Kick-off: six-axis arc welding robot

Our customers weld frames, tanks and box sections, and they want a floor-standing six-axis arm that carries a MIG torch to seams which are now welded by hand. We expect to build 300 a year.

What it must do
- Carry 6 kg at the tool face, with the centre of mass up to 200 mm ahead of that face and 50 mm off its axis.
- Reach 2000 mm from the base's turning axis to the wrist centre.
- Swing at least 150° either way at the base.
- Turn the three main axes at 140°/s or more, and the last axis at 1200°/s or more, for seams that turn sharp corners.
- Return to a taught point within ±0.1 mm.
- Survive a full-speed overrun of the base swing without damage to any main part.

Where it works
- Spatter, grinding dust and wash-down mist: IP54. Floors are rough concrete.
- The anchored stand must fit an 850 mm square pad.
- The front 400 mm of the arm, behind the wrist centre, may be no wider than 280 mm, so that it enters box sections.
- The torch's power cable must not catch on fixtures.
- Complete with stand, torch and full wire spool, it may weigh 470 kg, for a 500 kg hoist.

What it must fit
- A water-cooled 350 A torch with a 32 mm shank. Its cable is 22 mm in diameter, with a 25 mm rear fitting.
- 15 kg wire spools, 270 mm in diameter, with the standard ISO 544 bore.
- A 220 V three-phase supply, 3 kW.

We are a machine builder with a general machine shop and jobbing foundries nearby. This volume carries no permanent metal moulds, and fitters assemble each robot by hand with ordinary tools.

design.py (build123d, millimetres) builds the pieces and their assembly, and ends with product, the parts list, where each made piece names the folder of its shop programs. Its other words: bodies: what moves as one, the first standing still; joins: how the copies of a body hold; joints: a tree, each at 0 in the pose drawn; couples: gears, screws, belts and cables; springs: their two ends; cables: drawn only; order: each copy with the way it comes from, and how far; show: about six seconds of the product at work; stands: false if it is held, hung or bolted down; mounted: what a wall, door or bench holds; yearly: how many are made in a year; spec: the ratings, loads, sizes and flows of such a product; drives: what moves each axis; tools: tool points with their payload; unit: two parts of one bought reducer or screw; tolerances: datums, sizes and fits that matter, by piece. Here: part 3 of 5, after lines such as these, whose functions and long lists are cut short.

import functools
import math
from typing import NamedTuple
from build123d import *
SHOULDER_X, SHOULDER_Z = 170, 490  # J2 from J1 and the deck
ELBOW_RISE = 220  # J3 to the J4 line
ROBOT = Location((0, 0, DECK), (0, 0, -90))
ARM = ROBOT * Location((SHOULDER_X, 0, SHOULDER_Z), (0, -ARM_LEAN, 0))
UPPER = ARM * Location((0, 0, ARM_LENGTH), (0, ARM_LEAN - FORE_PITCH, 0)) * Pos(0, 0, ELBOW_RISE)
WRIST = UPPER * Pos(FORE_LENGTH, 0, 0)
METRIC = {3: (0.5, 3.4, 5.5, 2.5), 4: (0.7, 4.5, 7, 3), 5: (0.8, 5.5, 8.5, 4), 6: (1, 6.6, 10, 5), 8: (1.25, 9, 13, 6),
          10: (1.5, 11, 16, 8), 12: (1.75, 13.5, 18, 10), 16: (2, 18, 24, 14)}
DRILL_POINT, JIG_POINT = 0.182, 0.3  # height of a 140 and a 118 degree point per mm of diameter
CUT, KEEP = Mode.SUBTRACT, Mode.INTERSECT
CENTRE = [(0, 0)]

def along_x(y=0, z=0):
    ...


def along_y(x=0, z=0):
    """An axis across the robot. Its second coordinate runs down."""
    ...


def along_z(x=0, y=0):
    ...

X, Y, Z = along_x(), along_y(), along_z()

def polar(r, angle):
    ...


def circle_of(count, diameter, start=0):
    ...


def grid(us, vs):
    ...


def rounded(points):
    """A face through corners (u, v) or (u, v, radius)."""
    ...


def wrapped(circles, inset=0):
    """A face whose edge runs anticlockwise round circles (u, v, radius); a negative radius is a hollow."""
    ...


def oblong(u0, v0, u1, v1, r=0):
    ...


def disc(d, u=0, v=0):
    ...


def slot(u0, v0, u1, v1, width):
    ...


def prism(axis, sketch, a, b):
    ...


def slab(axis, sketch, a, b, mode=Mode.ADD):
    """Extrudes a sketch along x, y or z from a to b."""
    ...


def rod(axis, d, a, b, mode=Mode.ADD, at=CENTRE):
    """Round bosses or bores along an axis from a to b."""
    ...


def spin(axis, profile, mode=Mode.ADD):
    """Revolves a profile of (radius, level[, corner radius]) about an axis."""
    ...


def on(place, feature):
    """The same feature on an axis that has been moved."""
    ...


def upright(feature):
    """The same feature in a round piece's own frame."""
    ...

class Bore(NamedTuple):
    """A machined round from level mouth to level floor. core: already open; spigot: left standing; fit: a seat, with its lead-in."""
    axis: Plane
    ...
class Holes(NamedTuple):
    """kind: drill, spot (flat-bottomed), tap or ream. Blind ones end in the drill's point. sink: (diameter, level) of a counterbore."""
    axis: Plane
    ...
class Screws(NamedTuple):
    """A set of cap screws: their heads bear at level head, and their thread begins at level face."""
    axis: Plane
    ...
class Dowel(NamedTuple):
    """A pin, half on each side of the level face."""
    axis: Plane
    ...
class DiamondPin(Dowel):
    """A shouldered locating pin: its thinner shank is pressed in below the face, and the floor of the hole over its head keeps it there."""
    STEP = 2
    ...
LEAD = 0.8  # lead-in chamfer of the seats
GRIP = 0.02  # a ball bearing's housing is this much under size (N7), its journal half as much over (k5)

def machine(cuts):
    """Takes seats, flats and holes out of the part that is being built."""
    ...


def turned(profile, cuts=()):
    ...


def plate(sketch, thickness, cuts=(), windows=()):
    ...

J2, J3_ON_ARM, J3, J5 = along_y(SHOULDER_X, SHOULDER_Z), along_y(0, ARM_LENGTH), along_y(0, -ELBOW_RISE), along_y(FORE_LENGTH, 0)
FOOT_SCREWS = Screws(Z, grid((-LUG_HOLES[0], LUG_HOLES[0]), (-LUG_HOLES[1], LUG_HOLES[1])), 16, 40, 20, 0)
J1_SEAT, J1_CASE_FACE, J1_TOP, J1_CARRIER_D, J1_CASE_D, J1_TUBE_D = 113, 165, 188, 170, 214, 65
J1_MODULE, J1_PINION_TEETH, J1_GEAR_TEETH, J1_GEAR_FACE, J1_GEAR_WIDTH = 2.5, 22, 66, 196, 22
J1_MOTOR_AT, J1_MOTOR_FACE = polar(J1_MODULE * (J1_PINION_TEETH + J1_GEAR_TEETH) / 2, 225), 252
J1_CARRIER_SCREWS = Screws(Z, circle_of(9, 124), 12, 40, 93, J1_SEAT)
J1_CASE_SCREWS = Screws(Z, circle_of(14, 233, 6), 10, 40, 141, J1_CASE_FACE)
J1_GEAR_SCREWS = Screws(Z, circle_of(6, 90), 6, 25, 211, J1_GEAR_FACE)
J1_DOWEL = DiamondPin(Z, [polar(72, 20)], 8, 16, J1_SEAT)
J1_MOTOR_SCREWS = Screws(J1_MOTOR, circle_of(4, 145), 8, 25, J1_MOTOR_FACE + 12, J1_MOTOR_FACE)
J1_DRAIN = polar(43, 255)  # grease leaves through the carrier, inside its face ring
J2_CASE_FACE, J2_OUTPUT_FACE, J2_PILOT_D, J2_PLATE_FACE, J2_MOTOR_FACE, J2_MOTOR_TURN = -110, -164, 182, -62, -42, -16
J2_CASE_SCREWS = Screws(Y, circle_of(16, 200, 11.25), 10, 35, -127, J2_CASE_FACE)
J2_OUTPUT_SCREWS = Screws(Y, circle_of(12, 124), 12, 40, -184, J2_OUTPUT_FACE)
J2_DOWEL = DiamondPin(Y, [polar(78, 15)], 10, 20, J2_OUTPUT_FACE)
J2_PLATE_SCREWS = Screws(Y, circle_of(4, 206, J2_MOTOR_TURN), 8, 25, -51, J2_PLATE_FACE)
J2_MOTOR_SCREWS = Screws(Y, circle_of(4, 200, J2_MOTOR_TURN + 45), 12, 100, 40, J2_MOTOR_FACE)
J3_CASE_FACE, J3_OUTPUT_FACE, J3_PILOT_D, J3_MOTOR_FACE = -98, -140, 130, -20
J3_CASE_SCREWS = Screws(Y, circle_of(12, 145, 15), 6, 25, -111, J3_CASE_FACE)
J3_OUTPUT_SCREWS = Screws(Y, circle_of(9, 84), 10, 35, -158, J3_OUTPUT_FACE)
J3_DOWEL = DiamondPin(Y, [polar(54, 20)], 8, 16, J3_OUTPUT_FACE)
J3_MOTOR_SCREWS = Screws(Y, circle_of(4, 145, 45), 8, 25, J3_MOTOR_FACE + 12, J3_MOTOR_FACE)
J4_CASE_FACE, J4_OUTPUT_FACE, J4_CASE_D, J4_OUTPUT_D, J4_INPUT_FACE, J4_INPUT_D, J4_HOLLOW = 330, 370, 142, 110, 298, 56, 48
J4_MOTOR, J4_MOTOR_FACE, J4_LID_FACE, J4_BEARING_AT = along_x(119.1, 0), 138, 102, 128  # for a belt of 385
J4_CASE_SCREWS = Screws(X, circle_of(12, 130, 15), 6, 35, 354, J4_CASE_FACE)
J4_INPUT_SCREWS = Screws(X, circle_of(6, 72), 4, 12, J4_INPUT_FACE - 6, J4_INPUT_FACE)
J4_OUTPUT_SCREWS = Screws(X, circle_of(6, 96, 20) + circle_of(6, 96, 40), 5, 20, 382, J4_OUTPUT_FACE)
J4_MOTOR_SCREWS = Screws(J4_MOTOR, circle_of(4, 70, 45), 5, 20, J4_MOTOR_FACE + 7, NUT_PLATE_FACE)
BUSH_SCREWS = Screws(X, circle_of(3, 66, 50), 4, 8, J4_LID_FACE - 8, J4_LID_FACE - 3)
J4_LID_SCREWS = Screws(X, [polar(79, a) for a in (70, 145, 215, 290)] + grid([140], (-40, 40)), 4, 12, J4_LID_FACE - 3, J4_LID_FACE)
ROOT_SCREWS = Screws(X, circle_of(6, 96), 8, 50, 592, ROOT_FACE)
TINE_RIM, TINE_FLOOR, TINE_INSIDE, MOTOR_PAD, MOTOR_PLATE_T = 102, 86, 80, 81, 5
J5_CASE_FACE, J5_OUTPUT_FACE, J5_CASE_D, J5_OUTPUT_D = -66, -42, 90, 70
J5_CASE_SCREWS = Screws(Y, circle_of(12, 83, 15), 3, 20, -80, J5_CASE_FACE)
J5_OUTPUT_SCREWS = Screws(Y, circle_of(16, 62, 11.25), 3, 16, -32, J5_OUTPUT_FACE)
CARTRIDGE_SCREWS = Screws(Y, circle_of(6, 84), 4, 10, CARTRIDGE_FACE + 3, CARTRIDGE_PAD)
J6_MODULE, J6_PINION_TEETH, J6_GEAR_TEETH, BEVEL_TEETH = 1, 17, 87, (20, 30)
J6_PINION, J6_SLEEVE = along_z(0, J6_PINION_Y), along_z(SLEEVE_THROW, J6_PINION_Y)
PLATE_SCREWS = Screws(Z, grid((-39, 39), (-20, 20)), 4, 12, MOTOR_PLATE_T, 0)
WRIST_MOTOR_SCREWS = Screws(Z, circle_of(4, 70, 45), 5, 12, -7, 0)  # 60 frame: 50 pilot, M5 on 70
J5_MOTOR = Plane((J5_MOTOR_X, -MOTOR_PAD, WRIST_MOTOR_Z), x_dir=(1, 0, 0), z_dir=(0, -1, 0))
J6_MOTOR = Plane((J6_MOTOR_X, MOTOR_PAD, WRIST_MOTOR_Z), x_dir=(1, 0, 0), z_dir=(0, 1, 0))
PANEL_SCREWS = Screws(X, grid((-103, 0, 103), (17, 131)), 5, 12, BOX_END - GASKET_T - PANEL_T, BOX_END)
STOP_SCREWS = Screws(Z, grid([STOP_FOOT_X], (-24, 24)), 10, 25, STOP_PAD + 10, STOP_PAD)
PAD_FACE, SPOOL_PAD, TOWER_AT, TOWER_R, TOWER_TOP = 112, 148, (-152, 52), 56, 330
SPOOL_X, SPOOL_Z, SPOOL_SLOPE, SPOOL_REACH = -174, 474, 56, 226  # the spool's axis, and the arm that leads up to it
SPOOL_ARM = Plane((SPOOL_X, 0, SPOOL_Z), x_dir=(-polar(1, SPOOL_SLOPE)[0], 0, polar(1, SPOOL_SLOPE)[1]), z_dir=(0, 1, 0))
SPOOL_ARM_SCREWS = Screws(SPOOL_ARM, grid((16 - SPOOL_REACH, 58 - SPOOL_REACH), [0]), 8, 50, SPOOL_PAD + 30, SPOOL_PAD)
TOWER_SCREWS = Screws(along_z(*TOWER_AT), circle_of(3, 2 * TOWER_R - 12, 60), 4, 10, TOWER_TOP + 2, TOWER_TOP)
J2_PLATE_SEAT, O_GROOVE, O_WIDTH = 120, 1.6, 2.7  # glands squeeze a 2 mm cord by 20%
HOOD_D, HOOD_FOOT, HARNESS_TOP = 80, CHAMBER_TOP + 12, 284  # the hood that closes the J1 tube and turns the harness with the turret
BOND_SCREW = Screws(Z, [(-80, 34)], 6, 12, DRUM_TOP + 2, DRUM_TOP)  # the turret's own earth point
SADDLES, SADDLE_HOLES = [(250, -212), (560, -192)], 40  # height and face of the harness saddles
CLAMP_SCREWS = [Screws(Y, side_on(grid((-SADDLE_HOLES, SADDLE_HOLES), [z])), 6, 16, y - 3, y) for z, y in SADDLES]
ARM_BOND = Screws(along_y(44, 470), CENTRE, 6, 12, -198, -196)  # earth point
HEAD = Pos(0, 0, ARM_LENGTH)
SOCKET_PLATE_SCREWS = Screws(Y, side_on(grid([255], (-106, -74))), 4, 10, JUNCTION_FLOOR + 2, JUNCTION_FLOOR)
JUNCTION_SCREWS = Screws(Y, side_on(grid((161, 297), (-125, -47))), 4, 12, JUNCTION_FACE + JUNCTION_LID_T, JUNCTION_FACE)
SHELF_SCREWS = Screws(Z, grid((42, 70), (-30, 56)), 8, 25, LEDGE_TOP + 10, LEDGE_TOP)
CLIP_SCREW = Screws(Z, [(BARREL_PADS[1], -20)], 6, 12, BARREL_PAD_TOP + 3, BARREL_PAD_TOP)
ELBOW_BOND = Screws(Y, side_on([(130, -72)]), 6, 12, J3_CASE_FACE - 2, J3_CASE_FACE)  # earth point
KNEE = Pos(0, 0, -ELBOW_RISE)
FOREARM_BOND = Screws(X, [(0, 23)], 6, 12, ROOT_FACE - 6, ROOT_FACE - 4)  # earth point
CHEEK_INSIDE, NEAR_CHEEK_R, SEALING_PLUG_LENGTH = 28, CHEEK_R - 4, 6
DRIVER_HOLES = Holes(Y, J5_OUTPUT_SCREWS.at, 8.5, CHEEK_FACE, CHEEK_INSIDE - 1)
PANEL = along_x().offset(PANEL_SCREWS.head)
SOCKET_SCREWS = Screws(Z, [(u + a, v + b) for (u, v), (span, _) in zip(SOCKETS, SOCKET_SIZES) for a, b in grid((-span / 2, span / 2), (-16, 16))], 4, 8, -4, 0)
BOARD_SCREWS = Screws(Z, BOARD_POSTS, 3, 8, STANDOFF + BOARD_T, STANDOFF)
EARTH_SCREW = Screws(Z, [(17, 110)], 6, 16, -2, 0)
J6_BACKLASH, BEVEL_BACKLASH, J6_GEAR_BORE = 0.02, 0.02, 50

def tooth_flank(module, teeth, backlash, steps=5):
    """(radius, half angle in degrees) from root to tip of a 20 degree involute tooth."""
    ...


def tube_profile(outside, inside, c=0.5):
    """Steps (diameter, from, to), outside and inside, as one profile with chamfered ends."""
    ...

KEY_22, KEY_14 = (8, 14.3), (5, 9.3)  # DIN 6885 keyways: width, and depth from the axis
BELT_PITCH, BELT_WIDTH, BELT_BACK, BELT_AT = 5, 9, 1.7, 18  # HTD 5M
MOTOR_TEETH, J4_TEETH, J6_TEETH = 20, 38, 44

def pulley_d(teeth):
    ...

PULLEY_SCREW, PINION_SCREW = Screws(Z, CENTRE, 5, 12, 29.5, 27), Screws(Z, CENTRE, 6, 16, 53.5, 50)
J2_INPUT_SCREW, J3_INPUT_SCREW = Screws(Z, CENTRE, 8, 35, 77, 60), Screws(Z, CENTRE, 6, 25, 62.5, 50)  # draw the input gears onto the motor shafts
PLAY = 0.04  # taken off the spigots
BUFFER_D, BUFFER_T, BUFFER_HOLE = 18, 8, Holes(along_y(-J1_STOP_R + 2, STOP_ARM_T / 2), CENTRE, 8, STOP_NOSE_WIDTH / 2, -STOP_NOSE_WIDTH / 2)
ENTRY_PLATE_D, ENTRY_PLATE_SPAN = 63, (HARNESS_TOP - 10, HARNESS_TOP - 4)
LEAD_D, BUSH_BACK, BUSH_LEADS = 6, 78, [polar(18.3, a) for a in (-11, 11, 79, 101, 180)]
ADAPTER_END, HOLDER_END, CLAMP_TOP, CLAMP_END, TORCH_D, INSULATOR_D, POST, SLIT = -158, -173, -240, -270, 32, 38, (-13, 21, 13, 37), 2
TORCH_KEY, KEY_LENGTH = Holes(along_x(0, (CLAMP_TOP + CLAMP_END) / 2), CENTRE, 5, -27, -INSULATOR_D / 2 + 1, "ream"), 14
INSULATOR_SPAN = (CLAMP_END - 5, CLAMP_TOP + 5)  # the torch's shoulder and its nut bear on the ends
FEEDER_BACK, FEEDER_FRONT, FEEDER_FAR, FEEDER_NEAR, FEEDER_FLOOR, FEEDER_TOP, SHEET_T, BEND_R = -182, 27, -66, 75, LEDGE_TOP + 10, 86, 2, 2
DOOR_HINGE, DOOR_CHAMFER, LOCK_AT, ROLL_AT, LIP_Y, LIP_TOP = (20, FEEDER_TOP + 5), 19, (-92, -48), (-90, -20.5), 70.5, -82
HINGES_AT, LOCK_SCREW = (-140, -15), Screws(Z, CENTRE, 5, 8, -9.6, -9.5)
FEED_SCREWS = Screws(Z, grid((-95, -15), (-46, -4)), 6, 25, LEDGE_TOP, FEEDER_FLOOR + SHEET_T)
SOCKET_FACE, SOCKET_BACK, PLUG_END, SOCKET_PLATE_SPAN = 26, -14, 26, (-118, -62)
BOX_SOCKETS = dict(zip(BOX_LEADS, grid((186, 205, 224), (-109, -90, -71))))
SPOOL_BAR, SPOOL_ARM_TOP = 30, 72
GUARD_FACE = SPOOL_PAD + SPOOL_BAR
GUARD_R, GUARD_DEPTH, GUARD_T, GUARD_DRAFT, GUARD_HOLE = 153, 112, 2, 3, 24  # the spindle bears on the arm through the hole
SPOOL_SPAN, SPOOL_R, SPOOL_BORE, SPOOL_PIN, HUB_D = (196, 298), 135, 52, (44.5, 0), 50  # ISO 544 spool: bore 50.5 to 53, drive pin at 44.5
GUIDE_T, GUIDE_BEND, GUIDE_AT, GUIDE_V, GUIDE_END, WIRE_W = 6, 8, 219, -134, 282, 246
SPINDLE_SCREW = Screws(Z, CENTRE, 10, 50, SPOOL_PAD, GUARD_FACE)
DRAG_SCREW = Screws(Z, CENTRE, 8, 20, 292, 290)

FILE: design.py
HUB_THREAD, HUB_THREAD_END, HUB_END = (48, 3), SPOOL_SPAN[1] - 3, SPOOL_SPAN[1] + 14  # M48 x 3, for the hand nut
GUIDE_SCREWS = Screws(Z, grid((30, 58), [0]), 6, 16, SPOOL_PAD - GUIDE_T, SPOOL_PAD)
GUARD_DOWEL = Dowel(Z, [(-100, 0)], 4, 12, GUARD_FACE)  # clocks the guard, so that its window stays on the wire
SPINDLE = tube_profile([(GUARD_HOLE - 0.4, GUARD_FACE, GUARD_FACE + GUARD_T), (70, GUARD_FACE + GUARD_T, 186), (20, 186, 290)], [])
SPINDLE_CUTS = [SPINDLE_SCREW.tapped(), DRAG_SCREW.tapped()]
HUB_BORE, SPRING_SEAT, HUB_STOP = 29, 264, DRAG_SCREW.face - 0.5  # the drag washer catches the hub if it lifts
HUB = tube_profile([(110, 188, SPOOL_SPAN[0]), (HUB_D, SPOOL_SPAN[0], SPOOL_SPAN[1] - 8), (HUB_THREAD[0], SPOOL_SPAN[1] - 8, HUB_END)],
                   [(20.2, 188, SPRING_SEAT - 2), (HUB_BORE, SPRING_SEAT - 2, HUB_STOP), (34, HUB_STOP, HUB_END)])
HUB_CUTS = [Holes(Z, [SPOOL_PIN], 8, SPOOL_SPAN[0], 188, "ream")]
HUB_CAP = tube_profile([(78, SPOOL_SPAN[1], HUB_END)], [(HUB_THREAD[0], SPOOL_SPAN[1], HUB_END)], 1)
HUB_CAP_CUTS = [Bore(along_z(*at), 26, HUB_END + 1, SPOOL_SPAN[1] + 4) for at in circle_of(6, 88)]  # finger hollows
DRAG_DISC, DRAG_WASHER = (disc(68), 2, [], [disc(21)]), (disc(33), 2, [], [disc(8.5)])
DRAG_SPRING = dict(wire=3, outer=27, active_coils=5, free_length=41, fitted_length=26)  # 170 N
THRUST_WASHER = (disc(HUB_BORE - 0.5), 2, [], [disc(20.6)])  # under the spring
ARM_BAR = Plane((-SPOOL_REACH, 0, SPOOL_PAD + SPOOL_BAR / 2), x_dir=(0, 0, 1), z_dir=(1, 0, 0))  # the bar's own frame on the spool's
SPOOL_ARM_CUTS = [on(ARM_BAR.location.inverse(), cut) for cut in (upright(SPOOL_ARM_SCREWS).clear(), SPINDLE_SCREW.clear(to=GUARD_FACE), GUIDE_SCREWS.tapped(), GUARD_DOWEL.hole(-1)._replace(point=JIG_POINT))]
GUIDE_LEG = [(18, 15, 6), (18, -15, 6), (165, GUIDE_V - 25, 10), (GUIDE_AT - GUIDE_BEND, GUIDE_V - 25), (GUIDE_AT - GUIDE_BEND, GUIDE_V + 25), (180, GUIDE_V + 25, 10), (70, 15, 6)]
CONDUIT, CONDUIT_PLATE = along_x(GUIDE_V, WIRE_W).offset(GUIDE_AT + GUIDE_T), (50, 72, 6)  # the plate keeps the live wire off the robot
CONDUIT_SCREWS = Screws(Z, grid([0], (-24, 24)), 4, 12, CONDUIT_PLATE[2], 0)
CONDUIT_PLATE_CUTS = [Holes(Z, CENTRE, 10.2, CONDUIT_PLATE[2], 0), CONDUIT_SCREWS.clear()]
GUIDE_CUTS = [on(CONDUIT, cut) for cut in (Holes(Z, CENTRE, 24, 0, -GUIDE_T), CONDUIT_SCREWS.tapped(through=-GUIDE_T))]
WIRE_WAY = Holes(Plane((0, 0, WIRE_W), z_dir=(*polar(1, -50), 0)), CENTRE, 65, GUARD_R + 8, GUARD_R - 8)  # wide enough for a full and an empty spool, from flange to flange


def make_spool_arm():
    return plate(oblong(-SPOOL_BAR / 2, -SPOOL_BAR / 2, SPOOL_BAR / 2, SPOOL_BAR / 2), SPOOL_REACH + SPOOL_ARM_TOP, SPOOL_ARM_CUTS)


def make_spool_spindle():
    return turned(SPINDLE, SPINDLE_CUTS)


def make_spool_hub():
    return turned(HUB, HUB_CUTS)


def make_hub_cap():
    return turned(HUB_CAP, HUB_CAP_CUTS)


def make_drag_disc():
    return plate(*DRAG_DISC)


def make_drag_washer():
    return plate(*DRAG_WASHER)


def make_thrust_washer():
    return plate(*THRUST_WASHER)


def make_drag_spring():
    outer, wire, length = (DRAG_SPRING[k] for k in ("outer", "wire", "fitted_length"))
    return turned(tube_profile([(outer, 0, length)], [(outer - 2 * wire, 0, length)], 0))


def guard_profile(inset, beyond=0):
    rim, flare = GUARD_FACE + GUARD_DEPTH + beyond, (GUARD_DEPTH + beyond) * math.tan(math.radians(GUARD_DRAFT))
    return [(0, GUARD_FACE + inset), (GUARD_R - inset, GUARD_FACE + inset, 26 - inset), (GUARD_R + flare - inset, rim), (0, rim)]


GUARD_CUTS = [Holes(Z, CENTRE, GUARD_HOLE, GUARD_FACE, GUARD_FACE + GUARD_T), Holes(Z, GUARD_DOWEL.at, GUARD_DOWEL.d + 0.8, GUARD_FACE, GUARD_FACE + GUARD_T), WIRE_WAY]


def make_spool_guard():
    with BuildPart() as guard:
        spin(Z, guard_profile(0))
        spin(Z, guard_profile(GUARD_T), CUT)
        machine(GUARD_CUTS)
    return guard.part


def make_conduit_plate():
    w, h, t = CONDUIT_PLATE
    return plate(oblong(-w / 2, -h / 2, w / 2, h / 2), t, CONDUIT_PLATE_CUTS)


def make_wire_guide():
    low, t, r = SPOOL_PAD - GUIDE_T, GUIDE_T, GUIDE_BEND
    with BuildPart() as guide:
        slab("z", rounded(GUIDE_LEG), low, SPOOL_PAD)
        bend = rounded([(GUIDE_AT - r - 1, low), (GUIDE_AT + t, low, r + t), (GUIDE_AT + t, GUIDE_END), (GUIDE_AT, GUIDE_END), (GUIDE_AT, SPOOL_PAD, r), (GUIDE_AT - r - 1, SPOOL_PAD)])
        slab("y", bend, GUIDE_V - 25, GUIDE_V + 25)
        rod(Z, 6.6, low, SPOOL_PAD, CUT, GUIDE_SCREWS.at)
        machine(GUIDE_CUTS)
    return guide.part


# ---------------------------------------------------------------- bought: screws, pins, bearings, seals, belts
@functools.cache
def make_screw(m, length):
    _, _, head, key = METRIC[m]
    with BuildPart() as screw:
        spin(Z, [(0, -length), (m * 0.42, -length), (m / 2, m * 0.08 - length), (m / 2, 0), (head / 2, 0), (head / 2, m * 0.9), (head / 2 - m * 0.1, m), (0, m)])
        slab("z", rounded(circle_of(6, key / math.cos(math.pi / 6))), m * 0.45, m, CUT)
    return screw.part


@functools.cache
def make_set_screw(m, length):
    with BuildPart() as screw:
        spin(Z, [(0, -length), (m * 0.35, -length), (m / 2, m * 0.15 - length), (m / 2, 0), (0, 0)])
        slab("z", rounded(circle_of(6, m * 0.58)), -m * 0.39, 0, CUT)
    return screw.part


@functools.cache
def make_pin(d, length):
    return turned(tube_profile([(d, 0, length)], [], 0.3))


def make_diamond_pin(d, length, play=PLAY):
    """Clocks a flange that its spigot, or a round pin, centres. Its round shank, ground to p6, is pressed in to the shoulder."""
    shank, head, land, relief = (d - DiamondPin.STEP + GRIP) / 2, (d - play) / 2, d / 10, 0.35 * d
    with BuildPart() as pin:
        spin(Z, [(0, 0), (shank - 0.3, 0), (shank, 0.3), (shank, length / 2), (head, length / 2), (head, length - LEAD), (head - LEAD, length), (0, length)])
        flank = math.sqrt(head ** 2 - land ** 2)
        for side in (-1, 1):
            slab("z", rounded([(side * land, -flank), (side * land, -d), (side * d, -d), (side * d, d), (side * land, d), (side * land, flank), (side * relief, 0)]), length / 2, length, CUT)
    return pin.part


@functools.cache
def make_ring(inside, outside, width):
    return turned(tube_profile([(outside, 0, width)], [(inside, 0, width)], min(0.3, (outside - inside) / 8)))


@functools.cache
def make_lip_seal(inside, outside, width):
    r, rim = inside / 2, outside / 2
    return turned([(r - 0.2, width * 0.7), (r + 1, 0), (rim, 0), (rim, width), (rim - 1.2, width), (rim - 1.2, 1.5), (r + 2, 1.5), (r + 1.2, width * 0.8)])


@functools.cache
def make_o_ring(bore):
    with BuildPart() as ring:
        Torus(bore / 2 + 1, 1)
    return ring.part


def o_groove(seat, at):
    spin(Z, [(seat / 2 - O_GROOVE, at - O_WIDTH / 2), (seat / 2 + 1, at - O_WIDTH / 2), (seat / 2 + 1, at + O_WIDTH / 2), (seat / 2 - O_GROOVE, at + O_WIDTH / 2)], CUT)


def make_belt(span, teeth):
    """The belt's back, round a motor pulley at the origin and another at span; its teeth are left off."""
    path = lambda t: wrapped([(0, 0, pulley_d(MOTOR_TEETH) / 2 + t), (*span, pulley_d(teeth) / 2 + t)])
    return plate(path(BELT_BACK), BELT_WIDTH, windows=[path(0.02)])


def make_bevel(teeth, mate, hub, length, pin):
    """A straight bevel gear of module 1 with its apex at the origin."""
    cone, face = math.atan2(teeth, mate), 6
    slant = math.hypot(teeth, mate) / 2
    virtual, toe = teeth / 2 / math.cos(cone), 1 - face / slant
    def on_heel(out, across=0.0):
        return Vector(teeth / 2 + out * math.cos(cone), across, mate / 2 - out * math.sin(cone))
    flank = [(r * math.cos(math.radians(a)) - virtual, r * math.sin(math.radians(a))) for r, a in tooth_flank(1, 2 * virtual, BEVEL_BACKLASH, 4)]
    flank[0] = (-1.6, flank[0][1])
    section = [on_heel(out, -w) for out, w in flank] + [on_heel(out, w) for out, w in flank[::-1]]
    root, back = on_heel(-1.3), on_heel(-1.8)
    with BuildPart() as gear:
        spin(Z, [(5, root.Z * toe), (root.X * toe, root.Z * toe), (root.X, root.Z), (back.X, back.Z), (hub / 2, back.Z), (hub / 2, length - 0.5), (6.5, length - 0.5), (6.5, length), (5, length)])
        tooth = Solid.make_loft([Wire.make_polygon([p * f for p in section]) for f in (0.995, toe + 0.005)], True)
        with PolarLocations(0, teeth):
            add(tooth)
        rod(along_x(0, pin), 3, -hub, hub, CUT)
    return gear.part


def make_nut(m, corners, height):
    return plate(rounded(circle_of(6, corners)), height, windows=[disc(m)])


# ---------------------------------------------------------------- bought: servo motors (flange face at 0, shaft toward +z)
def plug(at, way, d, length):
    """A round motor socket with its plug."""
    spin(Plane(at, z_dir=way), [(0, -8), (d / 2 + 3, -8), (d / 2 + 3, 4), (d / 2 - 2, 4), (d / 2 - 2, 10), (d / 2, 10), (d / 2, length - 12), (d / 2 - 3, length - 10), (d / 2 - 3, length, 2), (0, length)])


def cap_heads(m, at, face):
    """The heads of a motor's own screws, on a face that looks back."""
    add([make_screw(m, m).moved(Pos(u, v, face) * Rot(180, 0, 0)) for u, v in at])


def flange_with_holes(side, corner, thickness, screws, hole):
    slab("z", (oblong(-side / 2, -side / 2, side / 2, side / 2) & disc(corner)).faces()[0], -thickness, 0)
    rod(Z, hole, -thickness, 0, CUT, circle_of(4, screws, 45))


J2_PLUGS = [((-80, 10, -130), 33, 100), ((-68, 47, -114), 21, 92), ((-36, 5, -185), 14, 80)]  # power, brake, encoder


def make_j2_motor():
    with BuildPart() as motor:
        with PolarLocations(0, 4, 45):
            add(prism("z", slot(70, 0, 100, 0, 25), -82, -20))
        flange_with_holes(176, 226, 40, 200, 13.5)
        rod(Z, 13.5, -82, -39, CUT, circle_of(4, 200, 45))
        spin(Z, [(0, 3), (57.13, 3), (57.13, -1), (86, -1), (86, -150), (88, -150), (88, -157, 3), (53, -157), (53, -166, 2), (46, -166), (46, -174, 2), (40, -174), (40, -196, 3), (0, -196)])
        with PolarLocations(0, 4):
            add([prism("z", oblong(70, v - 2, math.sqrt(92 ** 2 - v ** 2), v + 2), -149, -100) for v in range(-40, 41, 8)])
            add([prism("z", oblong(80, -14, 94, 14, 2), -52, -38), prism("z", oblong(72, -9, 87, 9, 2), -160, -156)])
        cap_heads(6, circle_of(4, 152, 45), -157)
        cap_heads(3, circle_of(4, 99, 45), -166)
        slab("z", oblong(-50, -11, -30, 21, 3), -195, -175)
        for at, d, length in J2_PLUGS:
            plug(at, (-1, 0, 0), d, length)
        rod(Z, 35.4, -14, 3, CUT)
    return motor.part


def make_motor_130():
    with BuildPart() as motor:
        flange_with_holes(130, 165, 12, 145, 9)
        rod(Z, 110 - PLAY, 0, 5)
        slab("z", rounded([p for k in range(4) for p in (polar(69, 90 * k - 24) + (5,), polar(69, 90 * k + 24) + (5,), polar(61, 90 * k + 45) + (12,))]), -104, -12)
        spin(Z, [(0, -100), (62, -100), (62, -132, 6), (47, -132), (47, -142, 2), (40, -142), (40, -166, 3), (0, -166)])
        rod(Z, 14, -132, -122, CUT, circle_of(4, 114, 45))
        cap_heads(5, circle_of(4, 112, 45), -122)
        cap_heads(3, circle_of(4, 86, 45), -142)
        plug((63, 0, -72), (1, 0, 0), 26, 34)
        plug((40, 0, -153), (1, 0, 0), 18, 36)
        rod(Z, 28.4, -14, 5, CUT)
        o_groove(110, 2.5)
    return motor.part


def make_motor_60():
    with BuildPart() as motor:
        flange_with_holes(60, 80, 7, 70, 5.5)
        rod(Z, 50, 0, 3)
        slab("z", (oblong(-30, -30, 30, 30) - [disc(17, *p) for p in circle_of(4, 74, 45)]).faces()[0], -66, -7)
        rod(Z, 17.4, -12, 3, CUT)
    return motor.part


# The 60 frame's power and encoder sockets, each with its key on another side: on the end cap of the 200 W, under the 400 W
REAR_SOCKETS = [Plane((0, y, -126), x_dir=(-1, 0, 0), z_dir=(0, 0, -1)) for y in (-8, 8)]
SIDE_SOCKETS = [Plane((8, 30, z), x_dir=(0, 0, way), z_dir=(0, 1, 0)) for z, way in ((-75, 1), (-93, -1))]
SOCKET_KEYS, PLUG_OUTLET = (1, -1), (12, 0, 11)


def motor_socket(key, half=5):
    return prism("z", (oblong(-half, -half, half, half, 1) - disc(3, half, 2 * key)).faces()[0], -1, 4)


def make_motor_plug(key):
    """An angled plug, tight on its socket; its lead leaves toward +x."""
    with BuildPart() as plug:
        slab("z", oblong(-7, -7, 7, 7, 2), 0, 16)
        rod(along_x(*PLUG_OUTLET[1:]), 9, 0, PLUG_OUTLET[0])
        add(motor_socket(key, 5 - PLAY), mode=CUT)
    return plug.part


def make_motor_60_brake(sockets):
    with BuildPart() as brake:
        slab("z", (oblong(-30, -30, 30, 30) - [disc(17, *p) for p in circle_of(4, 74, 45)]).faces()[0], -102, -66)
        spin(Z, [(0, -100), (29.5, -100), (29.5, -126, 3), (0, -126)])
        rod(Z, 4.5, -104.5, -102, at=grid((-27.5, 27.5), (-16.5, 16.5)))  # tie screws
        add([place.location * motor_socket(key) for place, key in zip(sockets, SOCKET_KEYS)])
    return brake.part


def make_shaft(d, shoulder, step, length, key, screw=None, back=-12):
    """A motor's or reducer's shaft end with its parallel key and tapped centre."""
    with BuildPart() as shaft:
        rod(Z, shoulder, back, step)
        spin(Z, [(0, step), ((d - PLAY / 2) / 2, step), ((d - PLAY / 2) / 2, length - 0.6), (d / 2 - 0.6, length), (0, length)])
        slab("x", slot(0, step + 3 + key[0] / 2, 0, length - 3 - key[0] / 2, key[0] - PLAY / 2), d / 2 - 3, key[1] - 0.3)
        machine([screw.tapped()] if screw else [])
    return shaft.part


# ---------------------------------------------------------------- bought: reducers, each as case, output and input
J1_FACE_RING, OUTPUT_RING = 100, 20  # O-rings in the mounting faces keep the grease from the screw holes


def unit(outside, inside, cuts=(), grooves=(), keyway=None, face_ring=0):
    with BuildPart() as part:
        spin(Z, tube_profile(outside, inside))
        machine(cuts)
        for seat, at in grooves:
            o_groove(seat, at)
        if face_ring:
            face = outside[0][1]
            spin(Z, tube_profile([(face_ring + 2 * O_WIDTH, face, face + O_GROOVE)], [(face_ring, face, face + O_GROOVE)], 0), CUT)
        if keyway:
            slab("z", oblong(0, -keyway[0] / 2, keyway[1], keyway[0] / 2), *keyway[2:], CUT)
    return part.part


O_RINGS = {"J1 case": (J1_CASE_D, 175), "J2 case": (J2_PILOT_D, -98), "J2 output": (J2_PILOT_D, -154), "J3 case": (J3_PILOT_D, -89), "J3 output": (J3_PILOT_D, -131),
           "J4 case": (J4_CASE_D, 338), "J5 case": (J5_CASE_D, -72), "J5 output": (J5_OUTPUT_D, -49)}
REDUCER_TAPS = {
    "J1 carrier": [J1_CARRIER_SCREWS.tapped()], "J1 input": [J1_GEAR_SCREWS.tapped()], "J2 output": [upright(J2_OUTPUT_SCREWS).tapped()], "J3 output": [upright(J3_OUTPUT_SCREWS).tapped()],
    "J4 input": [upright(J4_INPUT_SCREWS).tapped(through=J4_INPUT_FACE + 8)], "J4 output": [upright(J4_OUTPUT_SCREWS).tapped()], "J5 output": [upright(J5_OUTPUT_SCREWS).tapped()]}


def make_j1_carrier():
    return unit([(J1_CARRIER_D - PLAY, J1_SEAT, J1_TOP - 4)], [(68, J1_SEAT, 176), (114, 176, J1_TOP - 4)], REDUCER_TAPS["J1 carrier"] + [J1_DOWEL.hole(1), Holes(Z, [J1_DRAIN], 8, J1_SEAT, 177)], face_ring=J1_FACE_RING)


def make_j1_case():
    return unit([(200, 121, 141), (250, 141, J1_CASE_FACE), (J1_CASE_D - PLAY, J1_CASE_FACE, J1_TOP)], [(J1_CARRIER_D + 0.1, 121, J1_TOP - 3.9), (105, J1_TOP - 3.9, J1_TOP)], [J1_CASE_SCREWS.clear()], [O_RINGS["J1 case"]])


def make_j1_input():
    return unit([(113.9, 176.1, J1_TOP - 4), (104.9, J1_TOP - 4, J1_GEAR_FACE), (74 - PLAY, J1_GEAR_FACE, J1_GEAR_FACE + 6)], [(68, 176.1, J1_GEAR_FACE + 6)], REDUCER_TAPS["J1 input"])


def make_j2_case():
    return unit([(220, -138, J2_CASE_FACE), (J2_PILOT_D - PLAY, J2_CASE_FACE, -87)], [(156, -138, -87)], [upright(J2_CASE_SCREWS).clear(-138)], [O_RINGS["J2 case"]])


def make_j2_output():
    return unit([(J2_PILOT_D - PLAY, J2_OUTPUT_FACE, -138.1), (155.9, -138.1, -88)], [(14, J2_OUTPUT_FACE, -150), (50.1, -150, -88)], REDUCER_TAPS["J2 output"] + [upright(J2_DOWEL).hole(1)], [O_RINGS["J2 output"]], face_ring=OUTPUT_RING)


def make_j2_input():
    return unit([(50, -149.9, -47)], [(14, -149.9, -119), (9, -119, -102), (35, -102, -47)], keyway=(10, 20.8, -102, -40))


def make_j3_case():
    return unit([(159, -118, J3_CASE_FACE), (J3_PILOT_D - PLAY, J3_CASE_FACE, -80)], [(112, -118, -80)], [upright(J3_CASE_SCREWS).clear(-118)], [O_RINGS["J3 case"]])


def make_j3_output():
    return unit([(J3_PILOT_D - PLAY, J3_OUTPUT_FACE, -118.1), (111.9, -118.1, -81)], [(14, J3_OUTPUT_FACE, -126), (35.1, -126, -81)], REDUCER_TAPS["J3 output"] + [upright(J3_DOWEL).hole(1)], [O_RINGS["J3 output"]], face_ring=OUTPUT_RING)


def make_j3_input():
    return unit([(35, -125.9, -28)], [(11, -125.9, -82.5), (6.6, -82.5, -70), (22, -70, -28)], keyway=(*KEY_22, -70, -20))


def make_j4_case():
    return unit([(108, 308, J4_CASE_FACE), (J4_CASE_D - PLAY, J4_CASE_FACE, J4_CASE_SCREWS.head)], [(J4_INPUT_D + 0.1, 308, 340), (J4_OUTPUT_D + 0.06, 340, J4_CASE_SCREWS.head)], [upright(J4_CASE_SCREWS).clear()], [O_RINGS["J4 case"]])


def make_j4_output():
    return unit([(J4_OUTPUT_D - PLAY, 340.1, J4_OUTPUT_FACE)], [(J4_INPUT_D + 0.1, 340.1, J4_OUTPUT_FACE)], REDUCER_TAPS["J4 output"])


def make_j4_input():
    face, d = J4_INPUT_FACE, J4_INPUT_D - PLAY / 2
    return unit([(d, face - 3, face), (80, face, face + 8), (d, face + 8, 368)], [(J4_HOLLOW, face - 3, 368)], REDUCER_TAPS["J4 input"])


def make_j5_case():
    return unit([(72, -83, -80), (J5_CASE_D - PLAY, -80, J5_CASE_FACE)], [(17.1, -83, -72), (J5_OUTPUT_D + 0.06, -72, J5_CASE_FACE)], [upright(J5_CASE_SCREWS).clear()], [(J5_CASE_D, -72)])


def make_j5_output():
    return unit([(J5_OUTPUT_D - PLAY, -71.9, J5_OUTPUT_FACE)], [], REDUCER_TAPS["J5 output"], [O_RINGS["J5 output"]])


# ---------------------------------------------------------------- bought: fittings
def make_j1_buffer():
    stem = BUFFER_HOLE.d / 2 + 0.25
    return turned([(0, -9), (stem - 1, -9), (stem, -8), (stem, 0), (BUFFER_D / 2, 0), (BUFFER_D / 2, BUFFER_T, 2), (0, BUFFER_T)])


TRUNK_D, SIGNAL_D, WELD_D, GAS_D, EARTH_D = 22, 12, 16, 6, 4
TORCH_CABLE_D = 22  # 70 mm2 round the wire liner and gas way: 27 K of rise at 350 A and 60% duty
# Where each cable lies, and its diameter: in the J1 tube, in the saddles (across, and off the arm), and in the junction box's two smaller entries
IN_HOOD = {"power": (4, -12, TRUNK_D), "signal": (16, 8, SIGNAL_D), "J1 power": (-16, -4, 9), "J1 encoder": (-16, 7, 6), "J2 power": (2, 16, 11), "J2 brake": (-17, 16, 5), "J2 encoder": (-8, 21, 6), "earth": (14, 19, EARTH_D)}
IN_SADDLE = {"power": (-17, 14, TRUNK_D), "signal": (3, 9, SIGNAL_D), "weld": (20, 11, WELD_D), "gas": (1, 21, GAS_D), "earth": (10, 22, EARTH_D)}
IN_REAR_GLAND = [(*at, LEAD_D) for at in circle_of(6, 16, 30)] + [(0, 0, 5)]
IN_LOWER_GLAND = [(0, -4, 9), (0, 5, 6)]
# Place and diameter of the leads behind each socket. Its strain-relief frame grips them: the harness's fixed end as J1 twists it
POWER_LEADS, SIGNAL_LEADS, RELIEF = [(0, TRUNK_D), (-24, 9), (17.5, 11), (26.5, 5)], [(0, SIGNAL_D), (-20, 6), (18, 6), (27, 4)], (40, 52)


def make_socket(size, leads):
    span, half = size[0] / 2, size[1] / 2 - 0.5
    with BuildPart() as socket:
        slab("z", oblong(-span - 5, -21.5, span + 5, 21.5, 4), -4, 0)
        slab("z", oblong(5 - span, -21, span - 5, 21, 4), -29, -4)
        slab("z", oblong(-half, -15, half, 15, 2), 0, RELIEF[1])
        slab("y", oblong(2 - half, 18, half - 2, RELIEF[0], 0.5), -16, 16, CUT)
        for u, d in leads:
            rod(Z, d + 0.2, *RELIEF, CUT, [(u, 0)])
        slab("z", oblong(-half, -17, half, 17, 2), -29, -12, CUT)
        rod(Z, 3, -26, -12, at=grid(range(5 - int(half), int(half) - 4, 6), (-9, 0, 9)))
        rod(Z, 4.5, -4, 0, CUT, grid((-span, span), (-16, 16)))
    return socket.part


def make_earth_lug():
    return plate(wrapped([(0, 0, 6), (0, 16, 3)]), 2, windows=[disc(6.4)])


SADDLE_OPENING = (31, 28)  # half width, and height


def make_saddle():
    (w, h), end = SADDLE_OPENING, SADDLE_HOLES + 9
    with BuildPart() as saddle:
        slab("y", rounded([(-end, 0), (end, 0), (end, 3), (w + 3, 3, 1), (w + 3, h + 3, 11), (-w - 3, h + 3, 11), (-w - 3, 3, 1), (-end, 3)]), -9, 9)
        slab("y", rounded([(-w, -1), (w, -1), (w, h, 8), (-w, h, 8)]), -12, 12, CUT)
        rod(Z, 6.6, 0, 3, CUT, grid((-SADDLE_HOLES, SADDLE_HOLES), [0]))
    return saddle.part


def make_saddle_liner():
    w, h = SADDLE_OPENING
    with BuildPart() as liner:
        slab("y", rounded([(-w, 0), (w, 0), (w, h, 8), (-w, h, 8)]), -12, 12)
        for x, z, d in IN_SADDLE.values():
            rod(along_y(x, z), d, -12, 12, CUT)
    return liner.part


def make_gland(m, leads):
    """Its sealing face at 0 and its thread below; the dome nut squeezes an insert with a hole for each lead."""
    flats, height = m + 4, m / 2 + 12
    with BuildPart() as gland:
        rod(Z, m, -8, 0)
        rod(Z, flats, 0, 1.5)
        for a, b in ((1.5, 6), (10, height - 6)):
            slab("z", rounded([(*p, 2) for p in circle_of(6, flats / math.cos(math.pi / 6))]), a, b)
        spin(Z, [(0, 0), (m / 2 + 1, 0), (m / 2 + 1, height, 5), (0, height)])
        for u, v, d in leads:
            rod(Z, d, -8, height, CUT, [(u, v)])
    return gland.part


def make_grommet(hole, depth=10):
    r = hole / 2
    return turned([(r - 2, -4), (r + 3, -4), (r + 3, 0), (r, 0), (r, depth), (r - 2, depth)])


def make_sealing_grommet(hole, *leads):
    """It fits closely round each lead (u, v, diameter)."""
    r, depth = hole / 2, 3.5
    ways = [Holes(Z, [(u, v)], d, depth, -4) for u, v, d in leads]
    return turned([(0, -4), (r + 3, -4), (r + 3, 0), (r, 0), (r, depth), (0, depth)], ways)


def make_harness_clamp():
    (low, high), d = ENTRY_PLATE_SPAN, ENTRY_PLATE_D
    ways = [Holes(Z, [(x, y)], size, HARNESS_TOP, low - 3) for x, y, size in IN_HOOD.values()]
    return turned(tube_profile([(d + 3, low - 3, low), (d + 0.6, low, high), (d + 9, high, HARNESS_TOP)], [], 1), ways)


def make_hose_clip():
    with BuildPart() as clip:
        slab("x", slot(-26, 7, -13, 7, 13), -7, 7)
        slab("x", oblong(-12, 0, 7, 3), -7, 7)
        slab("x", slot(-26, 7, -13, 7, 10), -7, 7, CUT)
        rod(Z, 6.4, 0, 3, CUT)
    return clip.part


def make_panel_socket(w, h):
    """It snaps into the socket plate."""
    with BuildPart() as socket:
        slab("z", oblong(-w / 2, -h / 2, w / 2, h / 2), SOCKET_BACK, 10)
        slab("z", oblong(-w / 2 - 1.5, -h / 2 - 1.5, w / 2 + 1.5, h / 2 + 1.5, 1), 0, 2)
        for side in (-1, 1):
            slab("y", rounded([(side * w / 2, -SHEET_T - 0.1), (side * (w / 2 + 0.65), -SHEET_T - 0.1), (side * w / 2, -7)]), -2, 2)
        slab("z", plug_nose(w, h), 2, 10, CUT)
    return socket.part


def plug_nose(w, h, more=0):
    u, v = w / 2 - 1 + more, h / 2 - 1 + more
    return rounded([(-u, -v), (u, -v), (u, v - 2), (u - 2, v), (-u, v)])


def make_lead_plug(w, h):
    with BuildPart() as plug:
        slab("z", plug_nose(w, h, PLAY), 2, 10)
        slab("z", oblong(-w / 2, -h / 2, w / 2, h / 2, 1), 10, PLUG_END)
    return plug.part


def make_box_plug():
    return turned([(0, -8), (7.7, -8), (8.2, -7), (8.2, 0), (10, 0), (10, 2, 1), (0, 2)])


def make_sealing_plug():
    r, length = DRIVER_HOLES.d / 2 + 0.5, SEALING_PLUG_LENGTH
    return turned([(0, -length), (r - 0.8, -length), (r, 1 - length), (r, 0), (r - 2, 0), (r - 2, -3), (0, -3)])

def make_conduit_fitting():
    return turned([(1.5, -32), (4, -32), (4, -14), (5, -14), (5, 0), (11, 0), (11, 22), (8, 26), (7, 60), (1.5, 60)])


def make_hinge_leaf(side):
    """Half of a weld-on hinge along x; side -1 carries the pin."""
    with BuildPart() as leaf:
        slab("x", oblong(side * 5.5, -5, side * 22, -2), -20, 20)
        for a, b in ([(-20, -8.1), (8.1, 20)] if side < 0 else [(-8, 8)]):
            rod(X, 9, a, b)
            slab("x", oblong(side * 2.5, -4.4, side * 6, -2), a, b)
        rod(X, 4 if side < 0 else 4.1, -19, 19, Mode.ADD if side < 0 else CUT)
    return leaf.part


LOCK_SQUARE, CAM_PLAY = 8, 0.3  # the cam slips over the barrel's square, and the screw clamps it to the shoulder


def make_lock_body():
    return turned([(6.05, -7), (9, -7), (9, 0), (15, 0), (13, 5), (6.05, 5)])


def make_lock_nut():
    return plate(rounded(circle_of(6, 26)), 3, windows=[disc(18)])


def make_lock_cam():
    half = (LOCK_SQUARE + CAM_PLAY) / 2
    return plate(slot(0, 0, 0, 37, 16), 2.5, windows=[oblong(-half, -half, half, half)])


def make_lock_barrel():
    with BuildPart() as cam:
        rod(Z, 12, -7.1, 6)
        rod(Z, 20, 5.1, 8)
        slab("x", rounded([(-15, 7.5), (15, 7.5), (13, 20, 4), (-13, 20, 4)]), -2.5, 2.5)
        slab("z", oblong(-LOCK_SQUARE / 2, -LOCK_SQUARE / 2, LOCK_SQUARE / 2, LOCK_SQUARE / 2), LOCK_SCREW.face, -7.1)
        machine([LOCK_SCREW.tapped()])
    return cam.part


# The torch cable ends in a power pin, whose ferrule passes the arm's 27 bore; the feed unit's slit block clamps it, and gives it current and gas
POWER_PIN_D, POWER_PIN_SPAN, FERRULE_D, FERRULE_SEAT, FERRULE_END = 16, (-16, 12), 25, 27, 52
POWER_PIN_SCREW = Screws(along_y(-2, 14), CENTRE, 6, 25, 14, -SLIT / 2)


def make_power_pin():
    return turned(tube_profile([(POWER_PIN_D - PLAY / 2, *POWER_PIN_SPAN), (FERRULE_D, POWER_PIN_SPAN[1], FERRULE_END)], [(3, POWER_PIN_SPAN[0], FERRULE_SEAT), (TORCH_CABLE_D + 0.2, FERRULE_SEAT, FERRULE_END)]))


def make_feed_unit():
    floor, (x, z) = FEEDER_FLOOR + SHEET_T, ROLL_AT
    with BuildPart() as drive:
        slab("z", oblong(-110, -56, 0, 8, 4), floor, floor + 18)
        slab("y", oblong(-165, floor + 10, 12, 50, 8), -24, -11)
        rod(along_y(x, z), 72, -56, -24)
        rod(along_x(-40, -52), 46, x, 10)
        for a, b in ((FEEDER_BACK + 4, x - 26), (x + 26, POWER_PIN_SPAN[0])):
            slab("x", oblong(-12, -10, 10, 10, 2), a, b)
        slab("x", oblong(-14, -14, 14, 21, 2), POWER_PIN_SPAN[0] - 4, POWER_PIN_SPAN[1])
        rod(X, POWER_PIN_D, *POWER_PIN_SPAN, CUT)
        slab("x", oblong(-SLIT / 2, 4, SLIT / 2, 21), POWER_PIN_SPAN[0] - 4, POWER_PIN_SPAN[1], CUT)
        slab("x", oblong(-39, 44, -12, 59, 2), -2, 12)  # water unions
        slab("x", oblong(-22, -87, 38, -73, 2), FEEDER_BACK + 8, -158)
        rod(X, 3, FEEDER_BACK, FEEDER_FRONT, CUT)
        rod(along_y(x, -z), 40, -11, 6)
        slab("y", rounded([(-135, 12, 6), (-40, 30, 4), (-40, 46, 4), (-135, 34, 6)]), 6, 12)
        rod(along_z(-46, 4), 22, 8, 58)
        rod(along_y(x, z), 10.1, -30, -10, CUT)
        machine([FEED_SCREWS.tapped(), POWER_PIN_SCREW.clear(to=0), POWER_PIN_SCREW.tapped()])
    return drive.part


def make_feed_roll():
    return turned([(0, -29.9), (5, -29.9), (5, -10.9), (20, -10.9), (20, -0.6), (19.4, 0), (20, 0.6), (20, 6), (9, 6), (9, 16, 2), (0, 16)])


def make_spool():
    a, b = SPOOL_SPAN
    with BuildPart() as spool:
        spin(Z, [(SPOOL_BORE / 2, a), (SPOOL_R, a), (SPOOL_R, a + 8), (72, a + 8), (72, b - 8), (SPOOL_R, b - 8), (SPOOL_R, b), (SPOOL_R - 3, b), (SPOOL_R - 3, b - 5), (72, b - 5), (72, b),
                 (69, b), (69, b - 14), (32, b - 14), (32, b), (SPOOL_BORE / 2, b)])
        with PolarLocations(0, 30):
            add(prism("z", oblong(70, -1, SPOOL_R - 2, 1), b - 6, b - 0.5))
        rod(Z, 10, a, a + 20, CUT, [SPOOL_PIN])
        eyes = [polar(SPOOL_PIN[0], angle) for angle in (180, 240)]  # drive holes on the outer side
        rod(Z, 16, b - 14, b - 4, at=eyes)
        rod(Z, 10, b - 20, b, CUT, eyes)
        rod(Z, 5, b - 8, b, CUT, [polar(SPOOL_R - 7, 234)])  # holds the end of the wire
    return spool.part


def make_wire_coil():
    return turned(tube_profile([(250, SPOOL_SPAN[0] + 8, SPOOL_SPAN[1] - 8)], [(144, SPOOL_SPAN[0] + 8, SPOOL_SPAN[1] - 8)], 0))


# ---------------------------------------------------------------- bought: the torch
NECK_TOP, NECK_BEND_AT, NECK_ANGLE, NECK_D, NOZZLE_SCREW_ANGLE = -404, -456, 27, 26, 30
NOZZLE = Plane((0, 0, NECK_BEND_AT), x_dir=(0, 1, 0), z_dir=(-polar(1, NECK_ANGLE)[1], 0, -polar(1, NECK_ANGLE)[0]))
WATER_PORTS, STRAP_BOLTS = [(26, -16), (32, -3)], [(100, -287), (110, -375)]  # the bolts by angle and level
TORCH_TOP, SWIVEL_SPAN, SWIVEL_D, BEND_GUARD_SPAN, RIB_PITCH = CLAMP_TOP + 14, (-200, -150), 26, (-140, -44), 4
NUT_TOP, CONNECTOR_THREAD, CONNECTOR_END = -212, (20, 1), -220  # the rotary connector screws into the torch's nut, M20 x 1
SENSOR_PLUG, SENSOR_PLUG_LENGTH = Plane((22, -34, -242), z_dir=(0.15, -0.22, -1)), 85  # it hangs in the sensor's lead


def make_torch_connector():
    foot, neck = SWIVEL_SPAN
    return turned(tube_profile([(CONNECTOR_THREAD[0], CONNECTOR_END, NUT_TOP), (33, NUT_TOP, -196), (35, -196, neck)], [(6, CONNECTOR_END, foot), (SWIVEL_D + 0.1, foot, neck - 8), (SWIVEL_D - 3.9, neck - 8, neck)], 1))


def make_torch_swivel():
    """The cable's half of the rotary connector, with its corrugated bend guard. The torch turns round it, so that J4 and J6 don't wind the cable."""
    (foot, neck), (low, high) = SWIVEL_SPAN, BEND_GUARD_SPAN
    ribs = [step for z in range(low, high, RIB_PITCH) for step in ((25, z, z + RIB_PITCH / 2), (28.5, z + RIB_PITCH / 2, z + RIB_PITCH))]
    return turned(tube_profile([(SWIVEL_D, foot + 0.05, neck - 8.05), (SWIVEL_D - 4, neck - 8.05, neck + 0.5), (30, neck + 0.5, low), *ribs], [(6, foot + 0.05, low), (TORCH_CABLE_D + 1, low, high)]))


def make_torch_nut():
    with BuildPart() as nut:
        spin(Z, tube_profile([(35, INSULATOR_SPAN[1], NUT_TOP)], [(TORCH_D, INSULATOR_SPAN[1], TORCH_TOP), (CONNECTOR_THREAD[0], TORCH_TOP, NUT_TOP)]))
        pinch = along_y(11, -219)
        rod(pinch, 9, 8, 20, CUT)
        rod(pinch, 7, 7, 12)
        slab("y", Pos(11, -219) * rounded(circle_of(6, 3.5)), 10, 12, CUT)
    return nut.part


def strap_bolt(angle, at):
    spin(Plane((0, 0, at), z_dir=(*polar(1, angle), 0)), [(0, 12), (6, 12), (6, 22, 3), (0, 22)])


def make_torch_body():
    way = TORCH_KEY.d + PLAY
    with BuildPart() as body:
        spin(Z, tube_profile([(36, -299, -284), (34, -284, -282), (36, -282, INSULATOR_SPAN[0]), (TORCH_D, INSULATOR_SPAN[0], TORCH_TOP)], [(6, -299, TORCH_TOP)]))
        slab("x", slot(0, TORCH_KEY.axis.origin.Z - 3, 0, TORCH_TOP + 3, way), -TORCH_D, TORCH_KEY.mouth + KEY_LENGTH + 0.5, CUT)  # keyway
        strap_bolt(*STRAP_BOLTS[0])
    return body.part


def make_shock_sensor():
    return turned(tube_profile([(43, -342, -339), (46.5, -339, -331), (45, -331, -299)], [(6, -342, -299)], 2))  # with its band clamp


def make_torch_collar():
    return turned([(3, -342), (20, -342), (20, -350, 3), (14, -356), (17, -364), (3, -364)])


def make_water_block():
    with BuildPart() as brass:
        slab("z", oblong(-17, -16, 17, 16, 5), -394, -364)
        rod(Z, 29, NECK_TOP, -394)
        strap_bolt(*STRAP_BOLTS[1])
        for x, y in WATER_PORTS:
            out = Vector(x, y).normalized()
            with BuildLine() as pipe:
                FilletPolyline((x, y, -370), (x, y, -399), (out.X * 10, out.Y * 10, -399), radius=12)
            sweep(along_z(x, y).offset(-370) * disc(6), pipe.wire())
            rod(along_z(x, y), 9, -378, -358)
            for a, b in ((-378, -368), (-366, -360)):
                slab("z", Pos(x, y) * rounded(circle_of(6, 12.7)), a, b)
        rod(Z, 6, NECK_TOP, -364, CUT)
    return brass.part


def make_torch_neck():
    with BuildPart() as neck:
        with BuildLine() as path:
            FilletPolyline((0, 0, NECK_TOP), (0, 0, NECK_BEND_AT), NOZZLE.offset(54).origin, radius=100)
        sweep(Z.offset(NECK_TOP) * (disc(NECK_D) - disc(6)).faces()[0], path.wire())
    return neck.part


def make_nozzle_seat():
    set_screw = Holes(Plane((0, 0, 61), z_dir=(*polar(1, NOZZLE_SCREW_ANGLE), 0)), CENTRE, 5, NECK_D / 2 + 1, NECK_D / 2 - 2, "spot")
    return turned(tube_profile([(NECK_D + 1, 54, 68)], [(6, 54, 68)]), [set_screw])


def make_gas_nozzle():
    return turned([(10.5, 68), (12.5, 68), (12.5, 120), (9.5, 156), (8, 156), (10.5, 120)])


def make_contact_tip():
    return turned([(0.6, 68), (7, 68), (7, 110), (4, 120), (4, 150), (2.5, 157), (0.6, 157)])


# ---------------------------------------------------------------- where the pieces sit
def meshing(mate_teeth, mate_turn, line, teeth):
    """How far a pinion is turned to mesh with a gear, when it lies from it along line."""
    return line + 180 + ((line - mate_turn) * mate_teeth / 360 % 1 + 0.5) * 360 / teeth


def facing_down(x, y, z, turn):
    return Plane((x, y, z), x_dir=(*polar(1, turn), 0), z_dir=(0, 0, -1)).location


def facing_far(x, y, z, turn=0):
    return Plane((x, y, z), x_dir=(polar(1, turn)[0], 0, polar(1, turn)[1]), z_dir=(0, -1, 0)).location


AT_J2, AT_J3, AT_J4, AT_J5 = ROBOT * J2.location, UPPER * J3.location, UPPER * X.location, WRIST * Y.location
ON_HUB, ON_HEAD = ARM * Y.location, ARM * J3_ON_ARM.location
MOTOR_1 = ROBOT * facing_down(*J1_MOTOR_AT, J1_MOTOR_FACE, 225)
ROTOR_1 = ROBOT * facing_down(*J1_MOTOR_AT, J1_MOTOR_FACE, meshing(J1_GEAR_TEETH, 0, 225, J1_PINION_TEETH))
MOTOR_2, ROTOR_2 = (ROBOT * facing_far(SHOULDER_X, J2_MOTOR_FACE, SHOULDER_Z, turn) for turn in (-J2_MOTOR_TURN, 0))
MOTOR_3 = UPPER * facing_far(0, J3_MOTOR_FACE, -ELBOW_RISE)
MOTOR_4 = UPPER * Plane(J4_MOTOR.offset(J4_MOTOR_FACE).origin, x_dir=(0, 1, 0), z_dir=(-1, 0, 0)).location
MOTOR_5, MOTOR_6, INPUT_5 = UPPER * J5_MOTOR.location, UPPER * J6_MOTOR.location, WRIST * facing_far(0, -MOTOR_PAD, 0)
PINION_TURN = meshing(J6_GEAR_TEETH, 0, 90, J6_PINION_TEETH)
CROSS_TURN = 90 - ((90 - PINION_TURN) * BEVEL_TEETH[1] / 360 % 1 - 0.5) * 360 / BEVEL_TEETH[0]
AT_PINION, AT_CROSS = WRIST * J6_PINION.location * Rot(0, 0, PINION_TURN), AT_J5 * Rot(0, 0, CROSS_TURN)
AT_PANEL, AT_SPOOL, AT_NOZZLE = ROBOT * PANEL.location, ROBOT * SPOOL_ARM.location, WRIST * NOZZLE.location
AT_LOCK, AT_ROLL = UPPER * along_y(*LOCK_AT).offset(FEEDER_NEAR).location, UPPER * along_y(*ROLL_AT).location
AT_CONDUIT, AT_SENSOR_PLUG = AT_SPOOL * CONDUIT.location, WRIST * SENSOR_PLUG.location
AT_HINGES = [UPPER * Pos(x, *DOOR_HINGE) for x in HINGES_AT]
AT_SADDLES = [ARM * facing_far(0, face, z) for z, face in SADDLES]
AT_PLUGS = {"J4": [MOTOR_4 * s.location for s in SIDE_SOCKETS], "J5": [MOTOR_5 * s.location for s in REAR_SOCKETS], "J6": [MOTOR_6 * s.location for s in REAR_SOCKETS]}  # power, encoder
AT_SOCKETS = {lead: UPPER * along_y(*at).offset(SOCKET_FACE).location for lead, at in BOX_SOCKETS.items()}
QUARTERS = [Rot(0, 0, a) for a in (0, 90, 180, 270)]
DOWN = Rot(180, 0, 0)


def up(z):
    return Pos(0, 0, z)


def across(frame, at, length):
    """A cross pin through a shaft."""
    return frame * along_x(0, at).offset(-length / 2).location


def clocked(frame, dowel):
    """A diamond pin, with its relief toward the joint's axis."""
    u, v = dowel.at[0]
    return frame * dowel.places()[0] * Rot(0, 0, math.degrees(math.atan2(v, u)))


def mouths(frame, holes, at=None):
    """Places for set screws and plugs in tapped holes."""
    return [frame * holes.axis.location * Pos(u, v, holes.mouth if at is None else at) * Rot(0 if holes.up > 0 else 180, 0, 0) for u, v in holes.at]


def gland_seat(hole):
    return mouths(UPPER, hole, hole.sink[1])[0]


SCREW_SETS = {  # the body, the frame and the screws
    "foot": ("base", ROBOT, FOOT_SCREWS), "J1 carrier": ("base", ROBOT, J1_CARRIER_SCREWS), "panel": ("base", ROBOT, PANEL_SCREWS), "stop": ("base", ROBOT, STOP_SCREWS),
    "sockets": ("base", AT_PANEL, SOCKET_SCREWS), "board": ("base", AT_PANEL, BOARD_SCREWS), "earth": ("base", AT_PANEL, EARTH_SCREW),
    "J1 case": ("turret", ROBOT, J1_CASE_SCREWS), "J1 gear": ("J1 input", ROBOT, J1_GEAR_SCREWS), "J1 motor": ("turret", ROBOT, J1_MOTOR_SCREWS), "J1 pinion": ("J1 rotor", ROTOR_1, PINION_SCREW),
    "tower": ("turret", ROBOT, TOWER_SCREWS), "bond": ("turret", ROBOT, BOND_SCREW),
    "J2 case": ("turret", AT_J2, upright(J2_CASE_SCREWS)), "J2 plate": ("turret", AT_J2, upright(J2_PLATE_SCREWS)), "J2 motor": ("turret", AT_J2, upright(J2_MOTOR_SCREWS)),
    "J2 input": ("J2 rotor", ROTOR_2, J2_INPUT_SCREW), "J3 input": ("J3 rotor", MOTOR_3, J3_INPUT_SCREW),
    "J2 output": ("lower arm", ARM, J2_OUTPUT_SCREWS), "J3 output": ("lower arm", ARM * HEAD, J3_OUTPUT_SCREWS), "lower saddle": ("lower arm", ARM, CLAMP_SCREWS[0]), "upper saddle": ("lower arm", ARM, CLAMP_SCREWS[1]),
    "arm bond": ("lower arm", ARM, ARM_BOND), "J4 input": ("J4 input", UPPER, J4_INPUT_SCREWS), "bush": ("elbow", UPPER, BUSH_SCREWS),
    "J3 case": ("elbow", UPPER * KNEE, J3_CASE_SCREWS), "J3 motor": ("elbow", UPPER * KNEE, J3_MOTOR_SCREWS), "J4 case": ("elbow", UPPER, J4_CASE_SCREWS), "J4 motor": ("elbow", UPPER, J4_MOTOR_SCREWS),
    "J4 pulley": ("J4 rotor", MOTOR_4, PULLEY_SCREW), "J4 lid": ("elbow", UPPER, J4_LID_SCREWS), "junction": ("elbow", UPPER, JUNCTION_SCREWS), "socket plate": ("elbow", UPPER, SOCKET_PLATE_SCREWS), "shelf": ("elbow", UPPER, SHELF_SCREWS),
    "feeder": ("elbow", UPPER, FEED_SCREWS), "power pin": ("elbow", UPPER, POWER_PIN_SCREW), "hose clip": ("elbow", UPPER, CLIP_SCREW), "elbow bond": ("elbow", UPPER, ELBOW_BOND), "forearm bond": ("forearm", UPPER, FOREARM_BOND), "lock": ("lock", AT_LOCK, LOCK_SCREW),
    "J4 output": ("forearm", UPPER, J4_OUTPUT_SCREWS), "root": ("forearm", UPPER, ROOT_SCREWS), "J5 case": ("forearm", WRIST, J5_CASE_SCREWS), "cartridge": ("forearm", WRIST, CARTRIDGE_SCREWS),
    "J5 motor": ("forearm", MOTOR_5, WRIST_MOTOR_SCREWS), "J5 plate": ("forearm", MOTOR_5, PLATE_SCREWS), "J6 motor": ("forearm", MOTOR_6, WRIST_MOTOR_SCREWS), "J6 plate": ("forearm", MOTOR_6, PLATE_SCREWS),
    "J5 pulley": ("J5 rotor", MOTOR_5, PULLEY_SCREW), "J5 input": ("J5 input", INPUT_5, PULLEY_SCREW), "J6 pulley": ("J6 rotor", MOTOR_6, PULLEY_SCREW),
